We fit out unmanned ocean monitoring buoys for port authorities and research institutes, one site at a time.
We need a moored data buoy with a 2 m discus hull that reports weather, waves and water quality from open water.

1. Volume is 24 a year. Structure, without instruments, power equipment and mooring, should cost at most €20,000 each, with tooling spread over two years.
2. Ready to moor, it weighs no more than 800 kg. Two slings lift it, with 7.5 kN at each point.
3. It hangs on our 22 mm bolt-type shackle to EN 13889 (pin 25 mm, jaw 36 mm), which pulls 12.5 kN at up to 30° from vertical.
4. A boat made fast pulls 3 kN sideways. A technician holding on up by the instruments pulls down with 400 N.
5. It stays afloat when holed and comes back from a 60° knock-down. Wind reaches 40 m/s.
6. Supply is 12 V, with a mean load of 4 W and ten days without sun. Electronics are sealed to IP68 at 4 m.
7. Sensors change with the site. Air instruments fit 1 inch pipe. Water sensors, up to 155 mm across, hang by three M6 screws on a 56 mm circle and come up to the deck without a diver. Leave one spare sensor input.
8. Two wind monitors stand at least 2 m above the water. After service, wind and compass headings agree within 3°. The solar radiation sensor sees the whole sky.
9. It is a yellow special mark with an X, a radar reflector and a 3-mile lantern seen from all round. The lantern takes three M8 screws on a 150 mm circle.
10. Power can be switched off at sea without a crane.
11. You have the usual marine equipment shop: machining, sheet and tube work, welding, pressing and coating. Suppliers offer forgings, castings, extrusions, composite lay-up, every kind of plastics and rubber moulding, and circuit boards.

---

**What the sea can ask of a 2 m disc**

The hull's diameter is given, so I start with what it can carry. At the waterline the disc is about 1.98 m across. Less the openings through it, that gives 2.9 m² × 10.05 kN/m³ = 29 kN of lift per metre of immersion. With roughly 0.4 m of freeboard, the mooring can pull about 12 kN before the deck goes under, close to the brief's 12.5 kN.

Stiffness in roll is good. The waterplane gives π × 0.99⁴ / 4 = 0.75 m⁴, or 0.72 without the openings, and 676 kg displaces 0.66 m³, so the metacentre lies about 1.1 m above the centre of buoyancy. Recovery from a knock-down depends on keeping weight low. I put both batteries below the waterline at the bottom of a central well. Two iron discs of 35 kg each go on a frame under the hull, about 0.93 m below the deck.

**A float that one small mould can make**

A welded steel hull needs about 9 m² of 4 mm plate, or 280 kg. A foam-filled polyethylene float comes to about 175 kg. Steel would therefore leave hardly 20 kg under the mass limit, surround the compass with magnetic metal, and flood through one hole. A laid-up composite hull is light, but it takes days of hand work each time.

I choose rotationally moulded HDPE with a 9.5 mm wall. At 24 buoys a year, the cost aim rules out a mould and oven for a whole 2 m hull. The float is four identical quarters from one mould, which gives 96 mouldings a year to pay for it. Each quarter has a sensor shaft and a tie-rod bore moulded in, with 1° of draft both ways from a waist. The quarters are filled with polystyrene beads fused by steam, then extrusion-welded together. The foam alone displaces 4 × 371 litres, about 1.5 t of water, so a holed float still carries 676 kg.

**Keeping the mooring's pull out of the plastic**

Polyethylene creeps, so the load path is metal. A 12.7 mm base plate under the float and a 7.94 mm deck plate over it are joined by four M20 tie rods. All are 316 stainless.

At 30° the mooring pulls sideways with 6.25 kN, or 1.56 kN at each rod. Over half the 750 mm between the plates, that is 586 N·m. A bare 20.6 mm rod would see about 680 MPa, and 316 yields at about 230. So each rod clamps a sleeve of 41.3 × 9.5 mm tube, where the same moment gives 93 MPa. Tightening to 120 N·m preloads each rod to about 30 kN and adds 32 MPa to the sleeve. The sleeve's end faces begin to part on one side at about a third of the full moment, and from there the rod's threads share the bending, so this joint needs a proof test.

Below the base, four 2 inch pipe legs carry a mooring plate and two cross webs. The eye has phenolic bushes, which bear 12,500 / (25 × 25) = 20 MPa and keep the galvanised shackle off the stainless. No axis is driven. Shackles and a bought swivel let the buoy roll, pitch and turn freely.

**The dry well**

In 6.35 mm plate, the well's 614 mm shell weighs about 24 kg in aluminium and 71 kg in stainless. I take aluminium 5052. It then has to be insulated from the stainless deck, so it hangs on a 5 mm acetal seat with shoulder washers and has its own anode.

The floor is 12.7 mm thick. At 4 m depth a clamped disc sees 0.75 × 0.04 × (301 / 12.7)² = 17 MPa. The lid closes face to face on an O-ring, and its groove is turned after welding so that distortion doesn't reach the seal.

Four acetal plates on the lid hold 24 fittings: sensor, lantern, panel and antenna connectors, a service port, a spare sensor port, and valves. For another site the integrator changes a plate and leaves the lid alone. Each battery vents through its own hose and non-return valve, so its gas isn't released into the well.

Inside, batteries, motion unit and boards sit on one aluminium rack, which slides down four guides. The iron ballast lies about 0.6 m under the compass and is centred on it. The compass must still be calibrated with the ballast fitted.

**Power from whichever side faces the sun**

The buoy turns on its mooring, so a single panel would often face away. Four 30 W panels stand at 62° on the four sides of a folded stainless housing. They give about 200 Wh a day by estimate, against 5 × 24 = 120 Wh used, with 1 W for a second lantern on top of the brief's 4 W. Two 12 V 100 Ah gel batteries hold 2.4 kWh, and half of that lasts 10 days.

The housing is open to the sea. It carries panels, mast, lifting eyes and bollards, and shelters the lid. Removing the front panel exposes a 360 mm hatch, with the isolator under it. A quarter turn of it cuts both the panels and the batteries.

**Crowding at the masthead**

The radiation sensor, the lantern and the X all want the highest place. The radiation sensor needs the whole sky, so it caps the X's stalk, just above the X's tips. The stalk is 1 inch pipe, and carries the radar reflector between the X and the lanterns' light. The lantern goes to the edge, on a seat under the guard ring, where the instruments stand below, beside or above its light. The price is a few narrow shadows, so a second lantern stands across the ring. It shares the first one's port, which leaves the spare input free, and a sync wire makes both flash in step.

Four 38 mm square posts on a 500 mm square carry a plate for the instruments. One central pole would be simpler, but the plate would then overhang all round and the cables would have no separate runs. The guard ring is 25.4 × 1.6 mm tube on eight stays. As a straight fixed beam between stays, 400 N at mid-span bends it by 400 × 1.18 / 8 = 59 N·m, or 88 MPa. A third of the way along, the same pull bends it at the nearer stay by 400 × 1.18 × 4 / 27 = 70 N·m, or 104 MPa.

Nearly all the metalwork is laser-cut plate and sawn standard tube. At 24 a year, pressing or casting dies would not pay within the cost aim. Closed tubes are vented at their lowest points.

**Sensors that come up by hand**

Sensors bolted under the hull would need a diver or a lift. Each one hangs instead on a 600 mm pipe in a shaft at least 194 mm wide. Take off the panel beside it, unplug the cable, undo six screws and pull the handle, and it comes up. Shaft cables leave by a groove under the cover. Mast cables run down two posts, through grommets in the roof, to plugs on the lid.

**Putting it together the only way it goes**

Base and ballast come first, then rods, sleeves, float, deck, well, rack, lid, housing and mast. Sensors, hatch and panels follow. Rack, well, housing and mast each have one guide, stud or bolt set off, so none can go back a quarter turn out. The remaining play adds up at worst as motion unit 0.3°, rack 0.3°, well 0.15°, housing 0.2°, mast 0.2° and the wind monitor's cross bolt 0.9°, about 2.1° in all. Battery changes are shore work, because housing and lid come off.

**Against the brief**

- Cost: not costed. The single quarter mould, cut plate and standard tube serve it. Before release it must be worked out against €20,000, with tooling spread over 48 buoys.
- Mass: met on paper at 676 kg; the first buoy is to be weighed.
- Lift at 7.5 kN a point: to be tested. The window corners of the housing walls are the place to watch. Use slings of 8 m or more on the two eyes without bollards, led inside the guard ring. At the height of the reflector's plate, 1.95 m above the eyes, an 8 m sling still stands 431 × (1 - 1.95 / 7.98) = 326 mm out from the buoy's middle, and the plate's edge 276 mm. A 5 m sling would stand just 262 mm out and press on that edge.
- Shackle: fits, with 33.4 mm of eye and bush flanges in the 36 mm jaw.
- Mooring pull at 30°: to be tested, because of the sleeve joints. First the rods' threads must be worked out for their share of the bending, together with preload and direct pull; past yield, rods and sleeves must be thicker.
- Boat's pull: to be tested. The bollard's root sees 582 N·m, or 23 MPa, but its foot plate is estimated at about 105 MPa.
- Technician's hold: to be tested. The ring sees 88 MPa at mid-span by the straight-beam sum and somewhat over 100 with its curve, and at a stay 104 before the curve is counted. A 4 mm vent hole in the underside at mid-span could take the local peak past yield, so the hole lies a quarter of the span from a stay. There 400 N bends the ring 0.56 times as much, and the peak is about 3 × 0.56 × 100 = 170 MPa.
- Afloat when holed: met, by the foam.
- 60° knock-down: to be tested. I estimate recovery from a little under 80°, since the second lantern and the larger reflector with its stalk raise the centre of gravity by about 6 × 2.3 / 676 = 0.02 m.
- Wind of 40 m/s: to be tested. Reflector, X and stalk are estimated to put 47 N·m on the stalk above its gussets, or 47,000 / 1,835 = 26 MPa in 1 inch pipe; a 19 mm tube would see about 120. The plate at the stalk's foot takes about 64 N·m, and is to be watched.
- Ten days without sun: to be checked. One lantern would leave 12.5 days at half discharge. The second, at 1 W, leaves just 1,200 / (5 × 24) = 10, so the mean load must be measured with both burning, and the batteries' capacity worked out for cold water and age. The fifth watt is also over the brief's 4 W, and the buyer is still to be asked about it.
- IP68 at 4 m: to be tested on the finished well.
- Sensor fittings: met, except for water sensors more than 128 mm across at their very top. The instruments' stalks are 1 inch pipe, the 194 mm shafts pass 155 mm, and the carriers have three holes for M6 on a 56 mm circle. But the nut and bolt end of the carrier's anode stand out 10 mm beside the sensor's top, so a wider top needs an 11 mm spacer and longer screws. The X's stalk is 1 inch pipe too, since on a 19 mm tube the radiation sensor would need a type of its own.
- Lifting from the deck and a spare input: met.
- Wind height: met. The lower monitor's axis is about 2.3 m above the water.
- Headings: to be tested. The fits take 2.1° of the 3°, and the sensors' own errors come on top.
- Clear sky: met. The sensor's surface lies 2,447 mm above the deck, and the X's tips, the next highest, 2,442.
- Yellow X: fitted, but it is one flat plate, which shows just 3 mm edge-on. It needs a second one across it.
- Lantern's screw circle: met, with three holes for M8 on 150 mm.
- Lantern seen all round: met, by two. Stalks and a vane would dim a single one in narrow sectors, about 17° in total by estimate. Counted from the model's X axis, the first one's shadows all lie between 25° and 95° and the second one's between 185° and 270°, so each covers the other's.
- Radar reflector: fitted, to be tested. Corners of 80 mm would save weight and windage, but return just 4π × 0.08⁴ / (3 × 0.032²) = 0.17 m², and a boat that misses the buoy in fog can strike it. The corners measure 150 mm, which on the plan just clears the lower wind vane's sweep, and return up to 4π × 0.15⁴ / (3 × 0.032²) = 2.1 m². The stalk in their middle hides a part of that. Whether boats see the rest from far enough off is to be tested.
- Switching off at sea: missed, except in calm weather. The isolator is reached through the hatch without a crane, but that opens the dry well. It needs a sealed spindle through the hatch. To be worked out are a seal that holds at 4 m, to be tested with the well, and a coupling that bears the play of rack, lid and hatch, 1.5 + 0.5 + 1 = 3 mm.

**Still open**

The model that follows doesn't have the isolator's spindle or the second plate of the X yet, and that holds up release.

design.py (build123d, millimetres) builds the pieces and their assembly, and ends with product, the parts list, where each made piece names the folder of its shop programs. Its other words: bodies: what moves as one, the first standing still; joins: how the copies of a body hold; joints: a tree, each at 0 in the pose drawn; stops: copies that meet at the end of a range; cables: drawn only; order: each copy with the way it comes from, and how far; show: about six seconds of the product at work; stands: false if it is held, hung or bolted down; mounted: what a wall, door or bench holds; yearly: how many are made in a year; spec: the ratings, loads, sizes and flows of such a product; drives: what moves each axis. Part 1 of 4:

FILE: design.py
"""Moored metocean data buoy with a 2 m discus hull. Heights are taken from the deck; piece by piece from the mooring up."""

import functools
import math

from build123d import *


# Stock plate
THIN, MEDIUM, STOUT, THICK, HEAVY = 3.04, 4.76, 6.35, 7.94, 12.7

# Float: rotationally moulded polyethylene, closed on all faces and filled with rigid polystyrene foam
HULL_R, SHOULDER_W, SHOULDER_H, SHOULDER_ROUND = 1000, 90, 60, 40
HULL_DEPTH, CHINE_DEPTH, KEEL_R, CHINE_ROUND, KEEL_ROUND = 750, 450, 600, 120, 60  # under water
FLOAT_WALL, FLOAT_DRAFT = 9.5, 1  # mm and degrees
FOAM_DENSITY, FOAM_SHRINK = 25, 2  # kg/m3, and what it draws back from the wall as it cools
WELL_BORE, SHAFT_BORE, ROD_BORE, WAIST_Z = 640, 194, 46, -560  # at their waist, where the mould's cores meet
WELL_ROUND, BORE_ROUND = 25, 16
SHAFT_R, ROD_R = 665, 470
PAD_H, PAD_SLOPE, PAD_ROUND, PAD_BLEND, PAD_ROOT = 22, 35, 45, 15, 6
PAD_INNER, PAD_CORNER, PAD_OUTER = (187, 505), (360, 678), 838
FILL_D, FILL_R = 25, 410  # a hole under the deck plate, for the beads and the steam lance
SEAM_TURN, SEAM_ROUND, BEAD = 55, 18, (30, 12)  # the oven takes a cubic metre, so the float is four watertight quarters, welded and dressed flush

# Shafts, with a sensor hanging in each
COVER_D, COVER_T, COVER_BEVEL, COVER_SCREW_R, COVER_SCREWS = 290, 10, 2, 130, 6
COVER_INSERT, CABLE_GROOVE = (10, 20, 17), (8, 6.5)  # outer thread, length and tapped depth; width and depth
HANDLE_SPAN, HANDLE_H, HANDLE_D, HANDLE_BEND, HANDLE_TAP = 88, 42, 12, 16, 14
CARRIER_PIPE, CARRIER_L, CARRIER_D, CABLE_SLOT, SHAFT_CABLE_D = (26.9, 2.6), 600, 188, 12, 6
SENSOR_SCREW_R, SENSOR_SCREW_START, CARRIER_TIES = 28, 90, (70, 290, 510)
CARRIER_PORT_D, CARRIER_PORT_R, CARRIER_PORTS, DRAIN_D = 36, 66, (40, 140), 16
CARRIER_ANODE, CARRIER_ANODE_AT = (40, 40), (0, 70)
SENSOR_Z = PAD_H - 2 * MEDIUM - CARRIER_L

# Base under the float
BASE_D, BASE_BORE, BASE_LOBE, BASE_ROUND, ROD_HOLE = 810, 670, 70, 30, 22
LEG_PIPE, LEG_L, LEG_R, FOOT_PAD_D = (60.3, 5.5), 490, 380, 130
KEEL_TOP, WEB_H, EYE_DROP, EYE_LOBE, EYE_D, EYE_CHEEK_D = -970, 120, 175, 52, 50, 84
WEB_L = LEG_R - LEG_PIPE[0] / 2 - HEAVY / 2
ANODE_AT, ANODE_D, ANODE_T = 200, 90, 30
BALLAST_D, BALLAST_T, BALLAST_DRAFT, BALLAST_ROUND, BALLAST_BOLT_R, BALLAST_TRAY_D = 440, 32, 3, 4, 130, 340
BUSH_D, BUSH_L, BUSH_FLANGE_D, BUSH_FLANGE_T, BUSH_BORE, BUSH_BEVEL = 49.8, 12.5, 64, 4, 25.5, 1
ROD_BAR, ROD_L, ROD_THREAD, ROD_THREAD_L, ROD_BEVEL = 20.637, 840, 20, 60, 1.6
SLEEVE_PIPE = (41.275, 9.525)
BASE_Z = -HULL_DEPTH - HEAVY
EYE_Z = KEEL_TOP - EYE_DROP

# Mooring: 22 mm bolt-type D shackles (EN 13889: pin 25, jaw 36, 73 long inside) and a swivel, on 19 mm chain
BAR, LINK_BAR, LINK_PLAY = 22, 19, 0.1
SHACKLE_PIN, SHACKLE_JAW, SHACKLE_INSIDE, SHACKLE_PITCH = 25, 36, 73, 3.175
SHACKLE_EYE_D, SHACKLE_EYE_T, SHACKLE_PIN_L, SHACKLE_HEX, SHACKLE_NUT_H = 52, 24, 130, (38, 15), 24
SHACKLE_R = (SHACKLE_JAW + SHACKLE_EYE_T) / 2
SHACKLE_DROP = SHACKLE_INSIDE + (SHACKLE_PIN + BAR) / 2 - SHACKLE_R
SPLIT_PIN, SPLIT_PIN_AT = 6.3, 117
RING_LINK_R, SWIVEL_STRAIGHT, LINK_R, LINK_STRAIGHT = 47, 20, 23, 50
SWIVEL_BOSS, SWIVEL_BOSS_TOP, SWIVEL_SHANK, SWIVEL_HEAD, SWIVEL_EYE, SWIVEL_EYE_DROP = (56, 40), -95, 26, (44, 16), (60, 33), 82
ROLL_Z = EYE_Z - SHACKLE_DROP - SHACKLE_R + BAR + LINK_PLAY
THRUST_Z = ROLL_Z + SWIVEL_BOSS_TOP
SURGE_Z = THRUST_Z - SWIVEL_EYE_DROP
SWAY_Z = SURGE_Z + ROLL_Z - EYE_Z
LINK_Z = SWAY_Z - 2 * RING_LINK_R - LINK_STRAIGHT + (BAR + LINK_BAR) / 2 + LINK_PLAY
LINK_PITCH = 2 * LINK_R + LINK_STRAIGHT - LINK_BAR - LINK_PLAY
DECK = -(LINK_Z - LINK_PITCH - 2 * LINK_R - LINK_STRAIGHT - LINK_BAR / 2)
MOORING_TURN = -45
SWAY_SWING, SURGE_SWING, ROLL_SWING, PITCH_STOP = 125, 105, 80, 59  # until the links meet each other or the base; a sea takes about 30

# Deck and well; the corner arms are given along and across their diagonal
ARM_ROOT, ARM_WIDEST, ARM_TIP, BOLLARD_TIP, ARM_ROUND = (511, 189), (535, 212), (675, 105), (765, 45), 15
STUD_D, SHORT_STUD_L, LONG_STUD_L, STUD_PLAIN, STUD_COLLAR = 12, 35, 45, 6, (15.5, 4.5)  # drawn-arc studs, ISO 13918, with the collar of their weld
OUTER_STUD, INNER_STUD, FOOT_HOLE, NUT_ROOM = (610, 65), (ROD_R, 50), 20, 50  # the inner pair stands astride a tie rod
FOOT_KEY, WELL_KEY = 40, 6  # one stud of each pattern is set off, in mm and degrees, so that housing and well fit one way only
BOLLARD_R, BOLLARD_TURNS, BOLLARD_SPIGOT = 715, (135, 315), (30, 8)
BOLLARD_PROFILE = [(32, 0), (32, 119), (19, 154), (19, 194), (23, 206), (23, 238), (17, 244)]
DECK_BORE, WELL_D, WELL_H, WELL_FLOOR_D = 690, 614, 736, 630
WELL_FLANGE_D, WELL_STUD_R, WELL_STUDS, WELL_STUD_HOLE = 810, 375, 8, 17
WELL_SEAT_T, INSULATOR = 5, [(8, -11), (8, 0), (13, 0), (13, 2.5)]  # they keep the aluminium well off the stainless deck and studs
WELL_ANODE, WELL_ANODE_STRAP = (150, 60, 25), (250, 30, 4)
WELL_ID = WELL_D - 2 * STOUT
LID_D, LID_BOLT_R, LID_BOLTS, LID_STUD_L, LID_HOLE = 700, 330, 16, 40, 11
LID_INSULATOR = [(5.2, -11), (5.2, 0), (10, 0), (10, 1.5)]
HATCH_D, HATCH_BORE, HATCH_STUD_R, HATCH_STUDS = 360, 300, 170, 8
HATCH_HOLE = 7  # wide on its M5 studs, since warmth and damp swell the acetal more than the lid
SPIGOT_D, SPIGOT_H, SPIGOT_LEAD, GRIP_SPAN, GRIP, GRIP_FOOT, GRIP_TAP = 298, 9, 3, 120, (140, 22, 42), 7, 15
CLOSURE_T, CLOSURE_STUD_L, CLOSURE_STUD_SET = 16, 35, 8  # hatch and connector plates
LID_RING, HATCH_RING, PORT_RING, PORT_RING_LINE = (620, 7), (310, 4), (109, 4), (114, 78, 17)  # O-rings as bore and cord
GROOVE = {4: (5.3, 3.1), 7: (9.2, 5.5)}  # width and depth by cord: 22% squeeze, 76% fill
GUIDE_W, GUIDE_L, GUIDE_POINT, GUIDE_LIFT, GUIDE_PLAY = 19, 725, (3, 90), 10, 1.5
GUIDE_TURNS = (45, 135, 225, 303)  # one is set off, so that the rack and its compass go in one way only
PORT_R, PORT_TURNS, PORT_WINDOW, PORT_PLATE, PORT_SCREWS, PORT_ROUND = 245, (0, 90, 270, 180), (100, 64), (144, 108), (122, 86), 10
SOCKET_PITCH, SOCKET_GRID, PORT_TAP = 34, (3, 2), 8.8
DATA_PORTS, POWER_PORTS, COAX_PORTS = (0, 1, 2, 3, 4, 5, 10, 11, 12, 13, 14, 17, 18), (6, 7, 8, 9), (15, 16)
GAS_PORTS, RELIEF_PORT, PURGE_PORTS = (19, 20), 22, (21, 23)
WELL_TOP = THICK + WELL_SEAT_T
WELL_FLOOR_Z = WELL_TOP - WELL_H
LID_Z = WELL_TOP + HEAVY
PORT_Z = LID_Z + HEAVY
SOCKET_Z = PORT_Z + CLOSURE_T

# Rack in the well
RACK_D, RACK_POST_R, RACK_RING_BORE, RACK_BRIDGE_W, RACK_NOTCH_R, NOTCH_LAND, NOTCH_MOUTH = 594, 260, 440, 80, 279, 6, 40
RACK_HEX, RACK_POST_L, SHORT_POST_L, RACK_STUD_L, RACK_TAP, RACK_RELIEF = 19.05, 420, 140, 18, 22, (7.8, 3)
BUFFER_D, BUFFER_H = 30, 20
FUSED_BARREL, PLAIN_BARREL, PAIR_HALF = (44, 18, 18), (16, 8, 8), 2.6
BATTERY, BATTERY_GAP, BATTERY_POLE, POLE_SIZE = (330, 171, 212), 12, (135, 52), (20, 8)
GAS_NIPPLE, GAS_NIPPLE_AT = (6, 10), (-60, -30)
TRAY_LIP_W, TRAY_LIP_H, TRAY_BEND_R, TRAY_RELIEF, TRAY_PLAY = 220, 28, 7, 8, 1
TRAY_FOLD = (BATTERY[0] / 2 + TRAY_PLAY, BATTERY[1] + BATTERY_GAP / 2 + TRAY_PLAY)
CLAMP_SECTION, CLAMP_L, CLAMP_ROD_X, CLAMP_ROD_L = (50.8, 25.4, 3.175), 280, 110, 245
LOGGER, LOGGER_AT, LOGGER_HOLES = (200, 120), (0, 135), [(x, y) for x in (-94, 0, 94) for y in (-54, 54)]
POWER, POWER_AT, POWER_HOLES = (160, 100), (0, -120), [(x, y) for x in (-74, 74) for y in (-44, 44)]
LOGGER_PLUGS = [(x, y) for y in (52, -52) for x in (-78, -58, -38, -18, 18, 38, 58, 78)]
POWER_PLUGS = [(x, y) for y in (-41, 41) for x in (-52, -26, 0, 26, 52)] + [(66, 0)]
BOARD_T, BOARD_ROUND, STANDOFF_D, STANDOFF_H = 1.6, 3, 4.2, 12
UNITS = {  # bought boxes: size, places on the shelf; the motion unit stands on the ring below
    "Charge regulator": ((56, 150, 34), [(-200, -60), (200, -60)]),
    "Modem": ((64, 100, 30), [(-190, 100)]),
    "Motion unit": ((56, 70, 30), [(0, 0)]),
    "Dryer": ((64, 90, 80), [(190, 100)]),
    "Isolator": ((68, 68, 44), [(0, 0)]),
}
UNIT_EAR, UNIT_EAR_T, CLINCH_NUT = 14, 3, (7.9, 2, 5.4, 0.9)
SHELF_CABLE_HOLES, GROMMET = [(0, 250), (0, -250), (-70, -240)], (25, 17, 28, 2)
TRAY_Z = WELL_FLOOR_Z + BUFFER_H
BATTERY_Z = TRAY_Z + MEDIUM
POLE_Z = BATTERY_Z + BATTERY[2] + POLE_SIZE[1]
RACK_RING_Z = BATTERY_Z + RACK_POST_L
RACK_RING_TOP = RACK_RING_Z + THIN
SHELF_Z = RACK_RING_TOP + SHORT_POST_L
SHELF_TOP = SHELF_Z + THIN

# Solar housing: each wall is one face and one corner, folded from a single blank
SLOPE, FOOT_HALF, FACE_HALF, WALL_L, WALL_BEND_R = 62, 514, 262, 522, 4
WINDOW_HALF, WINDOW_H, WINDOW_ROUND = 225, 455, 15
FOOT_HEEL, ROOF, ROOF_ROUND = (430, 108), 554, 8
LUG_L, LUG_H, LUG_TOP, LUG_ROUND, LUG_HOLE, LUG_HOLE_AT = 100, 140, 75, 45, 44, (28, 92)
LUG_SIDE = 30  # each eye stands to one side of its diagonal and the ring's stays to the other, so that a sling passes them
RIB_TOE, RIB_KNEE, RIB_W, RIB_TOP = 50, 70, 50, 15
PANEL, PANEL_T, PANEL_RIM, PANEL_UP, PANEL_SCREW_SPAN = (510, 450), 17, 15, 258, 380
CELL, CELL_PITCH, CELL_GRID, RIBBON_W = (29, 122), (36, 129), (12, 3), 5
PANEL_BOX, PANEL_BOX_UP = (90, 70, 22), 130  # junction box
SIN, COS = math.sin(math.radians(SLOPE)), math.cos(math.radians(SLOPE))
FOLD = math.degrees(math.atan(SIN))
FOLD_SETBACK = WALL_BEND_R * math.tan(math.radians(FOLD / 2))
FOLD_X = FACE_HALF - FOLD_SETBACK
WING_RISE = COS / math.hypot(1, SIN)
WALL_TOE = FOLD_SETBACK * WING_RISE
WING_FOOT, WING_TOP = ((FOOT_HALF - FACE_HALF - (up - WALL_TOE) * COS) * math.hypot(1, SIN) - FOLD_SETBACK for up in (0, WALL_L))
WING = [(0, 0), (WING_FOOT, WING_FOOT * WING_RISE), (WING_TOP, WALL_L + WING_TOP * WING_RISE), (0, WALL_L)]
FOOT_TOP = THICK + HEAVY
WALL_Z = FOOT_TOP + WALL_TOE * SIN
ROOF_Z = WALL_Z + WALL_L * SIN + THIN * COS
CORNER_LEAN = COS / SIN / math.sqrt(2)
LUG_R = (FOOT_HALF + FACE_HALF) / math.sqrt(2) + THIN * math.hypot(1, CORNER_LEAN) + (WALL_Z - FOOT_TOP) * CORNER_LEAN
RIB_R, RIB_H = LUG_R - THIN * math.hypot(1, CORNER_LEAN), ROOF_Z - FOOT_TOP
PANEL_SCREWS = [(x * (PANEL[0] - PANEL_RIM) / 2, PANEL_UP + y * PANEL_SCREW_SPAN / 2) for x in (-1, 1) for y in (-1, 1)]

# Mast and guard ring; what the instruments are, and their seats
POST_AT, POST_TUBE, POST_L, RAIL_TUBE, MID_RAIL_Z = 250, (38.1, 2.1, 4), 1000, (25.4, 1.6, 3), 970
RAIL_L = 2 * POST_AT - POST_TUBE[0]
MAST_FOOT, MAST_BOLT, CABLE_WAY, CABLE_WAY_D = (24, 125, 60), (45, 100), 36, 38
MAST_KEY, MAST_KEY_CORNER = 25, 90  # one bolt is set off, so that the mast and its vanes fit one way only
CABLE_CORNERS, TIE_LEVELS, TIE_BAND = (0, 270), (650, 880, 1250), (8, 1.2)
RING_R, RING_TUBE, RING_Z, RING_ARC = 770, (25.4, 1.6), 1725, 359.98  # the arc leaves the root gap of its butt weld
STRUT_TUBE, STRUT_Z, BRACE_Z, COPE_R = (19.05, 1.6), 1455, 1318, 12.75
STAY_PITCH = 27  # strut and brace start on the same face of a post, and meet the ring side by side
VENT_D, STAY_VENT_AT, RING_VENT_TURN, POST_DRAIN_D = 4, 6, 110, 8  # every closed tube vents and drains downward, at its lowest point; the ring's hole lies a quarter of the span from a stay, where a hand's pull bends it little
TOP_PLATE, TOP_WINDOW, TOP_SPOKE, TOP_BOSS_D, TOP_PAD_D, TOP_EAR_D, TOP_ROUND = 538, 330, 50, 190, 110, 80, 8
STALK_PIPE, STALK_SOCKET, SOCKET_PLAY = (33.7, 2.6), 40, 0.9  # 1 inch pipe, the standard post of wind monitors; the play takes its tolerance and paint
CROSS_HOLE, CROSS_AT, CROSS_BOSS, SOCKET_SLIT = 6.3, (7, 14), (13, 48), (2, 27)  # a bolt beside the cable gives each instrument one heading
MAST_GROMMET, ROOF_GROMMET = (23, 14, 26, 2), (32, 22, 35, 2)  # slit, in holes that let a plug through
HIGH_STALK_L, LOW_STALK_L, SENSOR_STALK_L = 490, 225, 150
HIGH_WIND_AT, LOW_WIND_AT, WIND_HEADING = (215, -220), (-125, 215), 190
SHIELD_AT, AIR_PORT_AT, SATELLITE_AT = (-218, 190), (48, -190), (300, -200)
ROD_ANTENNA_AT, GNSS_AT, BAROMETER_AT = (-55, -208), (130, -205), (-180, 125)
LANTERN_BOLT_R, LANTERN_RECESS = 75, (30, 6)  # IALA seat of 150 mm
LANTERN_R, LANTERN_TURNS, LANTERN_SEAT_W = 660, (-32, 148), 180  # two stand just inside the guard ring, and shine over the instruments from outside the vanes' sweep; each covers the other's shadows
MAST_CABLE_D, LANTERN_STRUTS, STRUT_TIES = 5.5, (2, 0), (100, 285)  # each lantern's cable is tied under the nearest strut
TOPMARK_AT, TOPMARK_TUBE, TOPMARK_Z, TOPMARK_SIZE, TOPMARK_ARM, TOPMARK_LAP = (-225, -170), STALK_PIPE, 2330, (175, 210), 26, 75
STALK_GROMMET = (12, 7, 14, 2)  # the topmark's stalk carries the radiometer above all else; its plug and cable are pushed up inside
GUSSET, REFLECTOR_Z, REFLECTOR, VANE_HALF_H, VANE_LAND, SLOT_W = (22, 160, 4), 2062, 212, 150, 6, 3.3  # the reflector ends just above the lanterns' LEDs and just below the X
REFLECTOR_TIP = REFLECTOR / math.sqrt(2)
BRACKET, BRACKET_Z, LOCATOR, LOCATOR_OUT, LOCATOR_SCREWS = (112, 130), 1115, (66, 66, 160), 65, 90
MAST_Z = ROOF_Z + MEDIUM
POST_Z = MAST_Z + MEDIUM
POST_TOP = POST_Z + POST_L
TOP_Z = POST_TOP + MEDIUM
RAIL_LEVELS = (POST_Z + RAIL_TUBE[0] / 2, MID_RAIL_Z, POST_TOP - RAIL_TUBE[0] / 2)
TOPMARK_L = round(TOPMARK_Z + TOPMARK_LAP - TOP_Z)
STRUT_SIDE = POST_TUBE[0] / 2 / math.sqrt(2)
BRACE_SIDE = STRUT_SIDE + STAY_PITCH
STAY_ROOT = POST_AT * math.sqrt(2) + STRUT_SIDE
LANTERN_Z = RING_Z - RING_TUBE[0] / 2

# Bought instruments, as (radius, height) from their seats
WIND_AXIS_H, WIND_PROP_X, WIND_PROP_D, WIND_SPINDLE, WIND_SHAFT = 230, 112, 160, 14, 8
WIND_POST = [(23, 0), (23, 50), (20, 54), (20, 180)]
WIND_BOX, WIND_BOX_AT = (34, 48, 66), (34, 0, 92)
WIND_FUSELAGE = [(100, 14), (70, 23), (20, 29), (-60, 23), (-140, 14), (-225, 8)]
WIND_FIN, WIND_FIN_T = [(-165, 0), (-195, -145), (-270, -145), (-270, 55), (-195, 55)], 5
WIND_BLADE = [(9, 14, 68), (30, 24, 57), (58, 32, 40), (80, 28, 30)]  # radius, chord, pitch angle
SHIELD_R, SHIELD_PLATES, SHIELD_PITCH = 46, 8, 14
SATELLITE_BODY = [(23, 0), (23, 28), (42, 30), (42, 160), (44, 160), (44, 168), (40, 186), (28, 201), (11, 208), (10, 330), (6, 378)]
AIR_PORT_BODY = [(23, 0), (23, 28), (30, 30), (30, 44), (74, 46), (74, 49), (8, 49), (8, 55), (74, 55), (74, 58), (30, 64)]
RADIOMETER_BODY, RADIOMETER_DOME = [(23, 0), (23, 24), (16, 30), (16, 54), (12, 62)], 10
RADIOMETER_SOCKET, RADIOMETER_NECK = (STALK_PIPE[0] + SOCKET_PLAY, 20), 10  # bore and depth, for a painted 1 inch pipe
SET_SCREW, SET_SCREW_UP, SET_SCREW_TURNS = (4, 6), 8, (225, 315)
ROD_ANTENNA_BODY = [(26, 0), (26, 50), (23, 54), (23, 320), (19, 329), (10, 334)]
GNSS_BODY = [(30, 0), (30, 14), (48, 22), (48, 38), (42, 54), (28, 66), (12, 71)]
ANTENNA_STUD, ANTENNA_STUD_L = 16, 22
LANTERN_BASE = [(87, 0), (87, 16), (60, 20), (60, 105), (56, 110)]
LANTERN_LENS, LANTERN_RIBS, LANTERN_CORE = (50, 112), 7, (16, 80)
BAROMETER_HEAD = [(38, 0), (38, -60), (55, -70), (56, -160), (30, -166), (30, -200), (47, -204), (47, -250)]
BAROMETER_BODY = [(45, -250), (45, -400), (43, -402), (43, -406), (45, -408), (45, -546), (41, -550)]
BAROMETER_GLAND = (14, 58, -42)
AIR_NIPPLE = (6, 12)  # on pressure port and barometer
LOCATOR_CAP = [(30, 0), (30, 26), (20, 30), (20, 46), (14, 50)]
PROFILER_BODY = [(60, 0), (60, -30), (56, -32), (56, -260), (76, -280), (76, -312), (24, -334)]
CTD_BODY = [(38, 0), (38, -26), (34, -28), (34, -230), (38, -232), (38, -330)]
SONDE_BODY = [(38, 0), (38, -40), (36, -42), (36, -200), (38, -202), (38, -340)]
SOCKET_BODY, PLUG_BODY = (12, 14, 19, 8), [(11, 0), (11, 26), (8, 30), (8, 48), (5, 60)]
SMALL_PLUG_BODY = [(7.5, 0), (7.5, 14), (5.5, 16), (5.5, 28), (4, 34)]
WET_NOSE, TNC_NOSE, M12_NOSE = (16, 16, 1.5), (11.1, 10, 0.907), (12, 10, 1)  # thread, length and pitch; TNC is 7/16-28
M8_PLUG_BODY, M8_NOSE = [(5, 0), (5, 24), (3.5, 32)], (8, 7, 1)
VALVE_CAP, PURGE_CAP = [(9, 1), (9, 20), (6, 24)], [(5, 1), (5, 26), (4, 28)]

# Pick-up line: an eye over a bollard, led over the side, with an eye and a tail on the water
LINE_D, LINE_EYE_D, LINE_KNOT = 26, 18, (600, -950, -355)
LINE_HITCH = [(110, 55), (160, 80), (210, 110), (260, 125), (310, 100)]  # turn round the bollard, height
LINE_RUN = [(610, -525, 42), (665, -540, 16), (740, -570, 4), (765, -675, -60), (690, -810, -220)]
LINE_EYE = [(605, -1070, -378), (545, -1290, -380), (470, -1365, -380), (440, -1265, -380), (505, -1110, -378)]
LINE_TAIL = [(455, -955, -352), (145, -1020, -340), (-105, -1100, -378), (-305, -1110, -385)]

# Fasteners, all stainless A4; those without a lock nut or wedge washer go in with threadlocker, and the studs in aluminium with stud lock, once and for all
HEXAGON = {5: (8, 3.5, 4.7), 6: (10, 4, 5.2), 8: (13, 5.3, 6.8), 10: (16, 6.4, 8.4), 12: (18, 7.5, 10.8), 16: (24, 10, 14.8), 20: (30, 12.5, 18)}  # across flats, head, nut
WASHER = {8: (8.4, 16, 1.6), 12: (13, 24, 2.5), 16: (17, 30, 3), 20: (21, 37, 3)}
WEDGE_WASHER, FOOT_WASHER, COVER_WASHER = (25.4, 3, 13), (35, 5, 13), (18, 1.6, 6.4)
FLANGE_NUT = {5: (11.8, 1), 8: (17.9, 1.2)}
CAP_HEAD = {3: (5.5, 2.5), 4: (7, 3), 5: (8.5, 4), 6: (10, 5), 8: (13, 6)}  # diameter, key
BUTTON_HEAD = {6: (10.5, 3.3, 4)}
WELD_NUT = {6: (11, 5), 12: (19, 10)}
CLEAR = {3: 3.2, 4: 4.5, 5: 5.5, 6: 6.6, 8: 9, 10: 11, 12: 13.5, 16: 17.5}
TAP_DRILL, TAP_RUN_OUT = {5: 4.2, 6: 5, 8: 6.8, 10: 8.5, 20: 17.5}, 2
FINE_PITCH = 1.5
PITCH = {3: 0.5, 4: 0.7, 5: 0.8, 6: 1, 8: 1.25, 10: 1.5, 12: 1.75, 16: 2, 20: 2.5}

UPRIGHT = (Align.CENTER, Align.CENTER, Align.MIN)
HANGING = (Align.CENTER, Align.CENTER, Align.MAX)
QUARTERS = (0, 90, 180, 270)
DIAGONALS = (45, 135, 225, 315)


def polar(r, angle):
    return r * math.cos(math.radians(angle)), r * math.sin(math.radians(angle))


def turned(point, angle):
    return tuple(a + b for a, b in zip(polar(point[0], angle), polar(point[1], angle + 90)))


def circle_of(r, count, start=0):
    return [polar(r, start + 360 * k / count) for k in range(count)]


def grid_of(x_pitch, y_pitch, columns=2, rows=2):
    return [((i - (columns - 1) / 2) * x_pitch, (j - (rows - 1) / 2) * y_pitch) for j in range(rows) for i in range(columns)]


def tapped_hole(d, depth):
    """The thread, and two pitches of core hole under it."""
    Hole(d / 2, depth)
    Hole(TAP_DRILL[d] / 2, depth + TAP_RUN_OUT * PITCH[d])


def half_section(points):
    """The half section of a round piece, closed along its axis."""
    with BuildSketch(Plane.XZ) as section:
        Polygon((0, points[0][1]), *points, (0, points[-1][1]), align=None)
    return section.sketch


PORT_PLACES = [Rot(0, 0, turn) * Pos(0, PORT_R) for turn in PORT_TURNS]
SOCKET_SPOTS = grid_of(SOCKET_PITCH, SOCKET_PITCH, *SOCKET_GRID)
MAST_BOLTS = [(-a, -b) for a, b in (MAST_BOLT, MAST_BOLT[::-1])]
KEYED_MAST_BOLTS = [(-MAST_BOLT[0], MAST_KEY - MAST_BOLT[1]), MAST_BOLTS[1]]
LID_HOLES = circle_of(LID_BOLT_R, LID_BOLTS)
HATCH_HOLES = circle_of(HATCH_STUD_R, HATCH_STUDS, 180 / HATCH_STUDS)
GRIP_HOLES = circle_of(GRIP_SPAN / 2, 2)
PORT_HOLES = [turned((x, PORT_R + y), turn) for turn in PORT_TURNS for x, y in grid_of(*PORT_SCREWS)]
WELL_STUD_SPOTS = [polar(WELL_STUD_R, 360 * (k + 0.5) / WELL_STUDS - WELL_KEY * (k == 0)) for k in range(WELL_STUDS)]
ROD_SPOTS = circle_of(ROD_R, 4, 45)
BALLAST_BOLTS = circle_of(BALLAST_BOLT_R, 4)
ROOF_BOLTS = [turned((POST_AT + x, POST_AT + y), turn) for turn in QUARTERS for x, y in (KEYED_MAST_BOLTS if turn == MAST_KEY_CORNER else MAST_BOLTS)]
ROOF_DRAINS = grid_of(2 * POST_AT, 2 * POST_AT)
ROOF_CABLE_HOLES = [turned((POST_AT - CABLE_WAY,) * 2, turn) for turn in CABLE_CORNERS]
FOOT_STUDS = [(u, side * v) for u, v in (INNER_STUD, OUTER_STUD) for side in (-1, 1)]
KEYED_STUDS = [*FOOT_STUDS[:-1], (OUTER_STUD[0], OUTER_STUD[1] + FOOT_KEY)]
RACK_POSTS = circle_of(RACK_POST_R, 4, 45)
SHORT_STUDS = [turned(spot, turn) for turn in DIAGONALS for spot in (KEYED_STUDS if turn == DIAGONALS[0] else FOOT_STUDS)]
CLAMP_RODS = [(-CLAMP_ROD_X, 0), (CLAMP_ROD_X, 0)]
STANDOFFS = [(at[0] + x, at[1] + y) for at, holes in ((LOGGER_AT, LOGGER_HOLES), (POWER_AT, POWER_HOLES)) for x, y in holes]
UNIT_EARS = {name: [(x, y + side * (size[1] + UNIT_EAR) / 2) for x, y in places for side in (-1, 1)] for name, (size, places) in UNITS.items()}
RING_SCREWS = UNIT_EARS["Motion unit"]
UNIT_SCREWS = [spot for name, spots in UNIT_EARS.items() if name != "Motion unit" for spot in spots]
COVER_HOLES = circle_of(COVER_SCREW_R, COVER_SCREWS)
INSERT_SPOTS = [turned((x, SHAFT_R + y), -SEAM_TURN) for x, y in COVER_HOLES]
FILL_SPOT = turned((0, FILL_R), -SEAM_TURN)
HANDLE_HOLES = circle_of(HANDLE_SPAN / 2, 2)
SENSOR_HOLES = circle_of(SENSOR_SCREW_R, 3, SENSOR_SCREW_START)
LANTERN_BOLTS = circle_of(LANTERN_BOLT_R, 3, 90)
BAROMETER_SCREWS = [(BAROMETER_AT[0] + x, BAROMETER_AT[1] + y) for x, y in SENSOR_HOLES]
SENSOR_STALKS = (SHIELD_AT, AIR_PORT_AT, SATELLITE_AT)
TOP_CABLE_HOLES = (HIGH_WIND_AT, LOW_WIND_AT, *SENSOR_STALKS)


# Float


def draft(height):
    return abs(height) * math.tan(math.radians(FLOAT_DRAFT))


def hull_section(wall):
    """Half the hull's section, from the well's bore outward; with a wall, the room inside it."""
    waist = WELL_BORE / 2
    corners = [
        (waist + draft(HULL_DEPTH + WAIST_Z), -HULL_DEPTH), (KEEL_R, -HULL_DEPTH), (HULL_R - draft(CHINE_DEPTH - SHOULDER_H), -CHINE_DEPTH),
        (HULL_R, -SHOULDER_H), (HULL_R - SHOULDER_W, 0), (waist + draft(WAIST_Z), 0)]
    with BuildSketch(Plane.XZ) as section:
        Polygon(*corners, (waist, WAIST_Z), align=None)
        for (r, z), radius in zip(corners, (WELL_ROUND, KEEL_ROUND, CHINE_ROUND, SHOULDER_ROUND, SHOULDER_ROUND, WELL_ROUND)):
            fillet(section.vertices().sort_by_distance((r, z, 0))[0], radius)
        if wall:
            offset(amount=-wall, kind=Kind.INTERSECTION)
    return section.sketch


def bore_section(d, top, wall, flat_keel):
    """Half a bore through the hull, drafted both ways from its waist, and rounded where it opens in a flat face."""
    r, top, keel, past = d / 2 + wall, top - wall, wall - HULL_DEPTH, 1.5 * BORE_ROUND
    mouth, foot = (r + draft(top - WAIST_Z), top), (r + draft(keel - WAIST_Z), keel)
    below = [foot, (foot[0] + past, keel), (foot[0] + past, keel - past)] if flat_keel else [(r + draft(keel - past - WAIST_Z), keel - past)]
    with BuildSketch(Plane.XZ) as section:
        Polygon((0, keel - past), *below[::-1], (r, WAIST_Z), mouth, (mouth[0] + past, top), (mouth[0] + past, top + past), (0, top + past), align=None)
        for corner in (mouth, foot)[:1 + flat_keel]:
            fillet(section.vertices().sort_by_distance((*corner, 0))[0], BORE_ROUND - wall)
    return section.sketch


def pad_outline(inset):
    (xi, yi), (xc, yc) = PAD_INNER, PAD_CORNER
    with BuildSketch() as pad:
        with BuildLine():
            Polyline((-xc, yc), (-xi, yi), (xi, yi), (xc, yc))
            ThreePointArc((xc, yc), (0, PAD_OUTER), (-xc, yc))
        make_face()
        fillet(pad.vertices(), PAD_ROUND)
        if inset:
            offset(amount=-inset)
    return pad.sketch


@functools.cache
def hull_quarter(wall):
    """The float between two seams, which lie along X and Y; with a wall, the room inside it."""
    with BuildPart() as pad:
        extrude(Pos(0, 0, -wall) * pad_outline(wall * math.tan(math.radians(45 - PAD_SLOPE / 2))), amount=PAD_H, taper=PAD_SLOPE)
        fillet(pad.edges().group_by(Axis.Z)[-1], PAD_BLEND - wall)
    with BuildPart() as shaft:
        revolve(bore_section(SHAFT_BORE, PAD_H, wall, False), Axis.Z)
    with BuildPart() as rod_bore:
        revolve(bore_section(ROD_BORE, 0, wall, True), Axis.Z)
    with BuildPart() as hull:
        revolve(hull_section(wall), Axis.Z, 90)
        if wall:
            split(bisect_by=Plane.YZ.offset(wall))
            split(bisect_by=Plane.ZX.offset(wall))
        fillet([edge for axis in (Axis.X, Axis.Y) for edge in hull.faces().filter_by(axis).edges()], SEAM_ROUND - wall)
        with Locations(Rot(0, 0, -SEAM_TURN)):
            add(pad.part)
        deck = hull.faces().filter_by(Plane.XY).filter_by_position(Axis.Z, -wall - 1, -wall + 1)[0]
        fillet(deck.inner_wires()[0].edges(), PAD_ROOT + wall)
        with Locations(Rot(0, 0, -SEAM_TURN) * Pos(0, SHAFT_R) * Rot(0, 0, -90)):
            add(shaft.part, mode=Mode.SUBTRACT)
        mouth = [edge for edge in hull.edges(Select.LAST) if edge.bounding_box().max.Z < WAIST_Z - 1 and edge.geom_type != GeomType.LINE]
        fillet([edge for edge in mouth if on_shaft(edge @ 0.5, wall)], BORE_ROUND - wall)
        with Locations(turned(ROD_SPOTS[1], -SEAM_TURN)):
            add(rod_bore.part, mode=Mode.SUBTRACT)
    return hull.part


def on_shaft(point, wall):
    return abs(math.dist((point.X, point.Y), polar(SHAFT_R, 90 - SEAM_TURN)) - SHAFT_BORE / 2 - wall - draft(point.Z - WAIST_Z)) < 0.1


def make_float_quarter():
    """The walls of its shaft and of its tie rod's bore are moulded with it."""
    with BuildPart() as shell:
        add(hull_quarter(0))
        add(hull_quarter(FLOAT_WALL), mode=Mode.SUBTRACT)
        for spots, top, d in ((INSERT_SPOTS, PAD_H, COVER_INSERT[0]), ([FILL_SPOT], 0, FILL_D)):
            with Locations(*[(*spot, top) for spot in spots]):
                Cylinder(d / 2, FLOAT_WALL + 1, align=HANGING, mode=Mode.SUBTRACT)
    return shell.part


def make_foam_filling():
    """Its beads are poured into a quarter and fused by steam, round the closed ends of the inserts."""
    with BuildPart() as foam:
        add(hull_quarter(FLOAT_WALL + FOAM_SHRINK))
        with Locations(*[(*spot, PAD_H) for spot in INSERT_SPOTS]):
            Cylinder(COVER_INSERT[0] / 2, COVER_INSERT[1], align=HANGING, mode=Mode.SUBTRACT)
    return foam.part


def make_seam_bead():
    """The extrusion weld that fills the groove between two quarters, all round."""
    with BuildPart() as bead:
        revolve(Rot(0, 0, -45) * (hull_section(0) - hull_section(BEAD[1])), Axis.Z, 90)
        Box(4 * HULL_R, BEAD[0], 4 * HULL_DEPTH, mode=Mode.INTERSECT)
        with Locations(Rot(), Rot(0, 0, -90)):
            add(hull_quarter(0), mode=Mode.SUBTRACT)
    return bead.part


# Tubes and plain discs


def make_tube(size, length):
    with BuildPart() as tube:
        with BuildSketch():
            Circle(size[0] / 2)
            Circle(size[0] / 2 - size[1], mode=Mode.SUBTRACT)
        extrude(amount=length)
    return tube.part


def make_disc(d, thickness, bore=0, holes=(), hole_d=0):
    with BuildPart() as disc:
        with BuildSketch():
            Circle(d / 2)
            if bore:
                Circle(bore / 2, mode=Mode.SUBTRACT)
            if holes:
                with Locations(*holes):
                    Circle(hole_d / 2, mode=Mode.SUBTRACT)
        extrude(amount=thickness)
    return disc.part


def make_square_tube(size, length):
    side, wall, corner = size
    with BuildPart() as tube:
        with BuildSketch():
            RectangleRounded(side, side, corner)
            RectangleRounded(side - 2 * wall, side - 2 * wall, corner - wall, mode=Mode.SUBTRACT)
        extrude(amount=length)
    return tube.part


# Base


def make_base_plate():
    with BuildPart() as plate:
        with BuildSketch() as outline:
            Circle(BASE_D / 2)
            with PolarLocations((ROD_R + LEG_R) / 2, 4, 45):
                SlotCenterToCenter(ROD_R - LEG_R, 2 * BASE_LOBE)
            fillet([v for v in outline.vertices() if abs(math.hypot(v.X, v.Y) - BASE_D / 2) < 0.01 and min(abs(v.X), abs(v.Y)) > 1], BASE_ROUND)
            Circle(BASE_BORE / 2, mode=Mode.SUBTRACT)
            with Locations(*ROD_SPOTS):  # tapped: each tie rod is screwed in and jammed by its lower nut, so that it can neither turn nor drop
                Circle(ROD_THREAD / 2, mode=Mode.SUBTRACT)
            with PolarLocations(LEG_R, 4, 45):  # the legs flood freely
                Circle(DRAIN_D / 2, mode=Mode.SUBTRACT)
        extrude(amount=HEAVY)
    return plate.part


def make_leg():
    return make_tube(LEG_PIPE, LEG_L)


def make_foot_pad():
    return make_disc(FOOT_PAD_D, THICK, DRAIN_D)


def make_mooring_plate():
    """It spans two legs, and takes the mooring at the origin."""
    half, waist = LEG_R - LEG_PIPE[0] / 2, EYE_DROP - WEB_H
    lean = math.degrees(math.atan2(waist, half / 2) + math.asin(EYE_LOBE / math.hypot(waist, half / 2)))
    tx, ty = polar(EYE_LOBE, lean - 90)
    with BuildPart() as plate:
        with BuildSketch():
            with BuildLine():
                Polyline((tx, ty), (half / 2, waist), (half, waist), (half, EYE_DROP), (-half, EYE_DROP), (-half, waist), (-half / 2, waist), (-tx, ty))
                ThreePointArc((-tx, ty), (0, -EYE_LOBE), (tx, ty))
            make_face()
            Circle(EYE_D / 2, mode=Mode.SUBTRACT)
        extrude(amount=HEAVY)
    return plate.part


def make_eye_cheek():
    """One on each side of the eye, so that the bushes bear over their whole length."""
    return make_disc(EYE_CHEEK_D, STOUT, EYE_D)


def make_cross_web():
    with BuildPart() as web:
        with BuildSketch():
            Rectangle(WEB_L, WEB_H, align=(Align.MIN, Align.CENTER))
            with Locations((ANODE_AT, 0)):
                Circle(CLEAR[10] / 2, mode=Mode.SUBTRACT)
        extrude(amount=THICK)
    return web.part


def make_ballast_tray():
    return make_disc(BALLAST_TRAY_D, MEDIUM, 0, BALLAST_BOLTS, CLEAR[16])


def ballast_section():
    with BuildSketch(Plane.XZ) as section:
        Polygon((0, 0), (BALLAST_D / 2 - BALLAST_T * math.tan(math.radians(BALLAST_DRAFT)), 0), (BALLAST_D / 2, BALLAST_T), (0, BALLAST_T), align=None)
        fillet(section.vertices().sort_by(Axis.X)[-2], BALLAST_ROUND)
    return section.sketch


def make_ballast_disc():
    with BuildPart() as disc:
        revolve(ballast_section(), Axis.Z)
        with Locations(*BALLAST_BOLTS):
            Hole(CLEAR[16] / 2)
    return disc.part


def make_eye_bush():
    """Marine bearing laminate, bonded into the eye; it keeps the galvanised shackle off the stainless base."""
    with BuildPart() as bush:
        Cylinder(BUSH_FLANGE_D / 2, BUSH_FLANGE_T, align=HANGING)
        Cylinder(BUSH_D / 2, BUSH_L, align=UPRIGHT)
        Hole(BUSH_BORE / 2)
        chamfer(bush.edges().group_by(Axis.Z)[-1], BUSH_BEVEL)
    return bush.part


def make_tie_rod():
    with BuildPart() as rod:
        Cylinder(ROD_THREAD / 2, ROD_L, align=UPRIGHT)
        with Locations((0, 0, ROD_L / 2)):
            Cylinder(ROD_BAR / 2, ROD_L - 2 * ROD_THREAD_L)
        chamfer([rod.edges().sort_by(Axis.Z)[k] for k in (0, -1)], ROD_BEVEL)
    return rod.part


def make_rod_sleeve():
    """Its rod clamps it between base and deck: it takes the mooring's side pull off the rod's threads, and spares the float, which its buoyancy seats under the deck."""
    return make_tube(SLEEVE_PIPE, HULL_DEPTH)


# Deck and well


def mirrored_arm(points):
    return [(u, -v) for u, v in points] + list(points[::-1])


def make_deck_plate():
    """The tie rods are nutted on it, so that float, base and mooring stay one when the housing is lifted off."""
    arms = [turned(p, turn) for turn in DIAGONALS for p in mirrored_arm([ARM_ROOT, ARM_WIDEST, ARM_TIP] + [BOLLARD_TIP] * (turn in BOLLARD_TURNS))]
    with BuildPart() as plate:
        with BuildSketch() as outline:
            Polygon(*arms, align=None)
            fillet(outline.vertices(), ARM_ROUND)
            Circle(DECK_BORE / 2, mode=Mode.SUBTRACT)
            with Locations(*ROD_SPOTS):
                Circle(ROD_HOLE / 2, mode=Mode.SUBTRACT)
        extrude(amount=THICK)
    return plate.part


def make_well_shell():
    return make_tube((WELL_D, STOUT), WELL_H)


def make_well_floor():
    """It is welded to the shell inside and outside."""
    return make_disc(WELL_FLOOR_D, HEAVY)


def make_well_flange():
    """The well hangs from the deck by it; the lid's O-ring lies in its groove, in sight while the lid comes down on its studs."""
    with BuildPart() as flange:
        add(make_disc(WELL_FLANGE_D, HEAVY, WELL_ID, WELL_STUD_SPOTS, WELL_STUD_HOLE))
        extrude(Pos(0, 0, HEAVY) * round_groove(LID_RING), amount=-GROOVE[LID_RING[1]][1], mode=Mode.SUBTRACT)
        with Locations(*LID_HOLES):
            Hole(8 / 2)
    return flange.part


def make_well_seat():
    return make_disc(WELL_FLANGE_D, WELL_SEAT_T, DECK_BORE, WELL_STUD_SPOTS, WELL_STUD_HOLE)


def make_rack_guide():
    """Its back lies on the well's wall; its point enters the wide mouth of a notch and draws the rack into line."""
    tip, taper = GUIDE_POINT
    with BuildPart() as guide:
        with BuildSketch():
            Polygon((-GUIDE_W, 0), (0, 0), (0, GUIDE_L), (-tip, GUIDE_L), (-GUIDE_W, GUIDE_L - taper), align=None)
        extrude(amount=STOUT)
    return guide.part


def round_groove(ring):
    """The sea presses from outside, so the ring hugs the groove's inner wall."""
    bore, cord = ring
    with BuildSketch() as groove:
        Circle(bore / 2 + GROOVE[cord][0])
        Circle(bore / 2, mode=Mode.SUBTRACT)
    return groove.sketch


def port_groove():
    (long, short, corner), cord = PORT_RING_LINE, PORT_RING[1]
    with BuildSketch() as groove:
        for out, mode in ((GROOVE[cord][0] - cord / 2, Mode.ADD), (-cord / 2, Mode.SUBTRACT)):
            RectangleRounded(long + 2 * out, short + 2 * out, corner + out, mode=mode)
    return groove.sketch


def lid_outline():
    with BuildSketch() as outline:
        Circle(LID_D / 2)
        Circle(HATCH_BORE / 2, mode=Mode.SUBTRACT)
        with Locations(*PORT_PLACES):
            RectangleRounded(*PORT_WINDOW, PORT_ROUND, mode=Mode.SUBTRACT)
    return outline.sketch

def make_lid():
    """It holds the O-rings of the hatch and the connector plates; each joint closes face to face, with its studs outside the ring."""
    with BuildPart() as lid:
        extrude(lid_outline(), amount=HEAVY)
        with BuildSketch(Plane.XY.offset(HEAVY)):
            add(round_groove(HATCH_RING))
            with Locations(*PORT_PLACES):
                add(port_groove())
        extrude(amount=-GROOVE[HATCH_RING[1]][1], mode=Mode.SUBTRACT)
        with Locations((0, 0, HEAVY)):
            with Locations(*LID_HOLES):
                Hole(LID_HOLE / 2)
            with Locations(*PORT_HOLES, *HATCH_HOLES):  # blind, so that they can't leak
                tapped_hole(5, PORT_TAP)
    return lid.part


def make_hatch():
    """It comes out through the opening behind the front panel; the isolator lies under its middle."""
    with BuildPart() as hatch:
        add(make_disc(HATCH_D, CLOSURE_T, 0, HATCH_HOLES, HATCH_HOLE))
        Cylinder(SPIGOT_D / 2, SPIGOT_H, align=HANGING)
        chamfer(hatch.edges().sort_by(Axis.Z)[0], SPIGOT_LEAD)
        with Locations(*[(*spot, CLOSURE_T) for spot in GRIP_HOLES]):  # blind, so that they can't leak
            tapped_hole(6, GRIP_TAP)
    return hatch.part


def make_connector_plate():
    """It is of acetal, so that no stainless fitting screws into aluminium or seals on it."""
    with BuildPart() as plate:
        with BuildSketch():
            RectangleRounded(*PORT_PLATE, PORT_ROUND)
        extrude(amount=CLOSURE_T)
        with Locations(*SOCKET_SPOTS):
            Hole(SOCKET_BODY[0] / 2)
        with Locations(*grid_of(*PORT_SCREWS)):
            Hole(CLEAR[5] / 2)
    return plate.part


def make_bollard():
    """Its spigot finds the hole in the foot, and it is welded all round."""
    d, length = BOLLARD_SPIGOT
    with BuildPart() as bollard:
        revolve(half_section([(d / 2 - 1, -length), (d / 2, 1 - length), (d / 2, 0), *BOLLARD_PROFILE]), Axis.Z)
    return bollard.part


# Rack


def rack_outline():
    """A disc with a flared notch for each guide and a hole for each post."""
    half = STOUT / 2 + GUIDE_PLAY
    notch = mirrored_arm([(RACK_NOTCH_R, half), (RACK_NOTCH_R + NOTCH_LAND, half), (RACK_D / 2 + 1, NOTCH_MOUTH / 2)])
    with BuildSketch() as outline:
        Circle(RACK_D / 2)
        with Locations(*(Rot(0, 0, turn) for turn in GUIDE_TURNS)):
            Polygon(*notch, align=None, mode=Mode.SUBTRACT)
        with Locations(*RACK_POSTS):
            Circle(CLEAR[10] / 2, mode=Mode.SUBTRACT)
    return outline.sketch


TRAY_SIDES = [(turn, TRAY_FOLD[k % 2]) for k, turn in enumerate(QUARTERS)]


def tray_floor():
    with BuildSketch() as floor:
        add(rack_outline())
        for turn, fold in TRAY_SIDES:
            with Locations(Rot(0, 0, turn) * Pos(fold, 0)):
                Rectangle(RACK_D, TRAY_LIP_W + 2 * TRAY_RELIEF, align=(Align.MIN, Align.CENTER), mode=Mode.SUBTRACT)
                with GridLocations(0, TRAY_LIP_W + TRAY_RELIEF, 1, 2):
                    SlotOverall(3 * TRAY_RELIEF, TRAY_RELIEF, mode=Mode.SUBTRACT)
        with Locations(*CLAMP_RODS):
            Circle(CLEAR[8] / 2, mode=Mode.SUBTRACT)
    return floor.sketch


def make_battery_tray():
    """Four lips keep the batteries from sliding."""
    with BuildPart() as tray:
        extrude(tray_floor(), amount=MEDIUM)
        for turn, fold in TRAY_SIDES:
            with BuildSketch(Plane((*polar(fold, turn), MEDIUM + TRAY_BEND_R), x_dir=(*polar(1, turn), 0), z_dir=(*polar(1, turn - 90), 0))):
                Circle(TRAY_BEND_R + MEDIUM)
                Circle(TRAY_BEND_R, mode=Mode.SUBTRACT)
                Rectangle(TRAY_LIP_H, TRAY_LIP_H, align=(Align.MIN, Align.MAX), mode=Mode.INTERSECT)
                with Locations((TRAY_BEND_R, 0)):
                    Rectangle(MEDIUM, TRAY_LIP_H, align=Align.MIN)
            extrude(amount=TRAY_LIP_W / 2, both=True)
    return tray.part


def make_rack_shelf():
    """It holds boards, units and isolator close under the hatch. To change the batteries, housing and lid come off, and the rack is lifted by eye bolts in place of the buffers."""
    with BuildPart() as shelf:
        extrude(rack_outline(), amount=THIN)
        for spots, d in ((STANDOFFS, STANDOFF_D), (UNIT_SCREWS, CLINCH_NUT[2]), (SHELF_CABLE_HOLES, GROMMET[0])):
            with Locations(*spots):
                Hole(d / 2)
    return shelf.part


def make_rack_ring():
    """It steadies the posts; its bridge holds the motion unit on the buoy's axis, midway between the batteries and the boards."""
    with BuildSketch() as windows:
        Circle(RACK_RING_BORE / 2)
        Rectangle(RACK_BRIDGE_W, RACK_D, mode=Mode.SUBTRACT)
        fillet([v for v in windows.vertices() if abs(v.Y) > 1], PORT_ROUND)
    with BuildPart() as ring:
        with BuildSketch():
            add(rack_outline())
            add(windows.sketch, mode=Mode.SUBTRACT)
        extrude(amount=THIN)
        for spots, d in ((RING_SCREWS, CLINCH_NUT[2]), (SHELF_CABLE_HOLES, GROMMET[0])):
            with Locations(*spots):
                Hole(d / 2)
    return ring.part


def make_rack_post(length=RACK_POST_L):
    with BuildPart() as post:
        with BuildSketch():
            RegularPolygon(RACK_HEX / 2, 6, major_radius=False)
        extrude(amount=length)
        revolve(half_section([(RACK_RELIEF[0] / 2, 0), (RACK_RELIEF[0] / 2, -RACK_RELIEF[1]), (5, -RACK_RELIEF[1]), (5, 1 - RACK_STUD_L), (4, -RACK_STUD_L)]), Axis.Z)
        with Locations((0, 0, length)):
            tapped_hole(10, RACK_TAP)
    return post.part


def make_short_post():
    return make_rack_post(SHORT_POST_L)


def make_battery_clamp():
    width, height, wall = CLAMP_SECTION
    with BuildPart() as clamp:
        with BuildSketch(Plane.YZ):
            Rectangle(width, height, align=(Align.CENTER, Align.MIN))
            with Locations((0, wall)):
                Rectangle(width - 2 * wall, height, align=(Align.CENTER, Align.MIN), mode=Mode.SUBTRACT)
        extrude(amount=CLAMP_L / 2, both=True)
        with Locations(*CLAMP_RODS):
            Hole(CLEAR[8] / 2)
    return clamp.part


def make_board(size, holes):
    with BuildPart() as board:
        with BuildSketch():
            RectangleRounded(*size, BOARD_ROUND)
            with Locations(*holes):
                Circle(CLEAR[3] / 2, mode=Mode.SUBTRACT)
        extrude(amount=BOARD_T)
    return board.part


def make_logger_board():
    return make_board(LOGGER, LOGGER_HOLES)


def make_power_board():
    return make_board(POWER, POWER_HOLES)


# Solar housing


def wall_face():
    """The frame behind a panel; it is open at the foot, for water and cables."""
    with BuildSketch() as face:
        Polygon((-FACE_HALF, -WALL_TOE), (0, -WALL_TOE), (0, 0), (FOLD_X, 0), (FOLD_X, WALL_L), (-FACE_HALF, WALL_L), align=None)
        RectangleRounded(2 * WINDOW_HALF, 2 * WINDOW_H, WINDOW_ROUND, mode=Mode.SUBTRACT)
        with Locations(*PANEL_SCREWS):
            Circle(CLEAR[6] / 2, mode=Mode.SUBTRACT)
    return face.sketch


def make_housing_wall():
    along, down = polar(1, FOLD)
    with BuildPart() as wall:
        extrude(wall_face(), amount=THIN)
        revolve(wall.faces().sort_by(Axis.X)[-1], Axis((FOLD_X, 0, -WALL_BEND_R), (0, 1, 0)), FOLD)
        with BuildSketch(Plane((FOLD_X + WALL_BEND_R * down, 0, WALL_BEND_R * (along - 1)), x_dir=(along, 0, -down), z_dir=(down, 0, along))):
            Polygon(*WING, align=None)
        extrude(amount=THIN)
    return wall.part


def make_housing_foot(studs=FOOT_STUDS, bollard=False):
    """It stands on the deck's studs, clear of the tie rod's nut. The studs' holes are drilled after welding, from the template that places the studs."""
    with BuildPart() as foot:
        with BuildSketch() as outline:
            Polygon(*mirrored_arm([FOOT_HEEL, ARM_WIDEST, ARM_TIP] + [BOLLARD_TIP] * bollard), align=None)
            fillet(outline.vertices(), ARM_ROUND)
            with Locations((ROD_R, 0)):
                Circle(NUT_ROOM / 2, mode=Mode.SUBTRACT)
            with Locations(*studs):
                Circle(FOOT_HOLE / 2, mode=Mode.SUBTRACT)
            if bollard:
                with Locations((BOLLARD_R, 0)):
                    Circle(BOLLARD_SPIGOT[0] / 2 + 0.3, mode=Mode.SUBTRACT)
        extrude(amount=HEAVY)
    return foot.part


def make_keyed_foot():
    return make_housing_foot(KEYED_STUDS)


def make_bollard_foot():
    return make_housing_foot(bollard=True)


def make_lifting_eye():
    with BuildPart() as lug:
        with BuildSketch() as outline:
            Polygon((0, 0), (LUG_L, 0), (LUG_TOP, LUG_H), (-LUG_H * CORNER_LEAN, LUG_H), align=None)
            fillet(outline.vertices().sort_by(Axis.X)[-2], LUG_ROUND)
            with Locations(LUG_HOLE_AT):
                Circle(LUG_HOLE / 2, mode=Mode.SUBTRACT)
        extrude(amount=THICK)
    return lug.part


def make_corner_rib():
    """It stiffens the corner that carries a lifting eye, from the foot to the roof, and keeps clear of the tie rod's nut."""
    with BuildPart() as rib:
        with BuildSketch() as outline:
            knee, widest = (-RIB_TOE, RIB_KNEE), (-LUG_H * CORNER_LEAN - RIB_W, LUG_H)
            Polygon((0, 0), (-RIB_H * CORNER_LEAN, RIB_H), (-RIB_H * CORNER_LEAN - RIB_TOP, RIB_H), widest, knee, (-RIB_TOE, 0), align=None)
            fillet(outline.vertices().sort_by(Axis.Y)[2:4], RIB_TOE)
        extrude(amount=THICK)
    return rib.part


def make_housing_roof():
    with BuildPart() as roof:
        with BuildSketch():
            RectangleRounded(ROOF, ROOF, ROOF_ROUND)
            for spots, d in ((ROOF_BOLTS, CLEAR[12]), (ROOF_CABLE_HOLES, ROOF_GROMMET[0]), (ROOF_DRAINS, POST_DRAIN_D)):
                with Locations(*spots):
                    Circle(d / 2, mode=Mode.SUBTRACT)
        extrude(amount=MEDIUM)
    return roof.part


# Mast


def make_mast_foot(bolts=MAST_BOLTS):
    out, reach, cut = MAST_FOOT
    with BuildPart() as foot:
        with BuildSketch() as outline:
            Polygon((out, out), (-reach, out), (-reach, -cut), (-cut, -reach), (out, -reach), align=None)
            fillet(outline.vertices(), ROOF_ROUND)
            Circle(POST_DRAIN_D / 2, mode=Mode.SUBTRACT)
            with Locations(*bolts):
                Circle(CLEAR[12] / 2, mode=Mode.SUBTRACT)
            with Locations((-CABLE_WAY, -CABLE_WAY)):
                Circle(CABLE_WAY_D / 2, mode=Mode.SUBTRACT)
        extrude(amount=MEDIUM)
    return foot.part


def make_keyed_mast_foot():
    return make_mast_foot(KEYED_MAST_BOLTS)


def make_mast_post():
    return make_square_tube(POST_TUBE, POST_L)


def make_mast_rail():
    with BuildPart() as rail:
        add(make_square_tube(RAIL_TUBE, RAIL_L))
        with Locations(Pos(0, -RAIL_TUBE[0] / 2, RAIL_L / 2) * Rot(90, 0, 0)):
            Hole(VENT_D / 2, 2 * RAIL_TUBE[1])
    return rail.part


def make_instrument_plate():
    with BuildSketch() as windows:
        Rectangle(TOP_WINDOW, TOP_WINDOW)
        Rectangle(TOP_WINDOW, TOP_SPOKE, mode=Mode.SUBTRACT)
        Rectangle(TOP_SPOKE, TOP_WINDOW, mode=Mode.SUBTRACT)
        Circle(TOP_BOSS_D / 2, mode=Mode.SUBTRACT)
        with Locations(BAROMETER_AT):
            Circle(TOP_PAD_D / 2, mode=Mode.SUBTRACT)
        fillet(windows.vertices(), TOP_ROUND)
    with BuildPart() as plate:
        with BuildSketch():
            RectangleRounded(TOP_PLATE, TOP_PLATE, POST_TUBE[2])
            with Locations((SATELLITE_AT[0] - TOP_EAR_D / 2, SATELLITE_AT[1])):
                SlotCenterToCenter(TOP_EAR_D, TOP_EAR_D)
            add(windows.sketch, mode=Mode.SUBTRACT)
            for spots, d in ((TOP_CABLE_HOLES, MAST_GROMMET[0]), ((ROD_ANTENNA_AT, GNSS_AT), CLEAR[ANTENNA_STUD]), ([TOPMARK_AT], STALK_GROMMET[0]), (BAROMETER_SCREWS, CLEAR[6])):
                with Locations(*spots):
                    Circle(d / 2, mode=Mode.SUBTRACT)
        extrude(amount=MEDIUM)
    return plate.part


def make_guard_ring():
    with BuildPart() as ring:
        with BuildSketch(Plane.XZ):
            with Locations((RING_R, 0)):
                Circle(RING_TUBE[0] / 2)
                Circle(RING_TUBE[0] / 2 - RING_TUBE[1], mode=Mode.SUBTRACT)
        revolve(axis=Axis.Z, revolution_arc=RING_ARC)
        with Locations((*polar(RING_R, RING_VENT_TURN), -RING_TUBE[0] / 2)):
            Cylinder(VENT_D / 2, 4 * RING_TUBE[1], mode=Mode.SUBTRACT)
    return ring.part
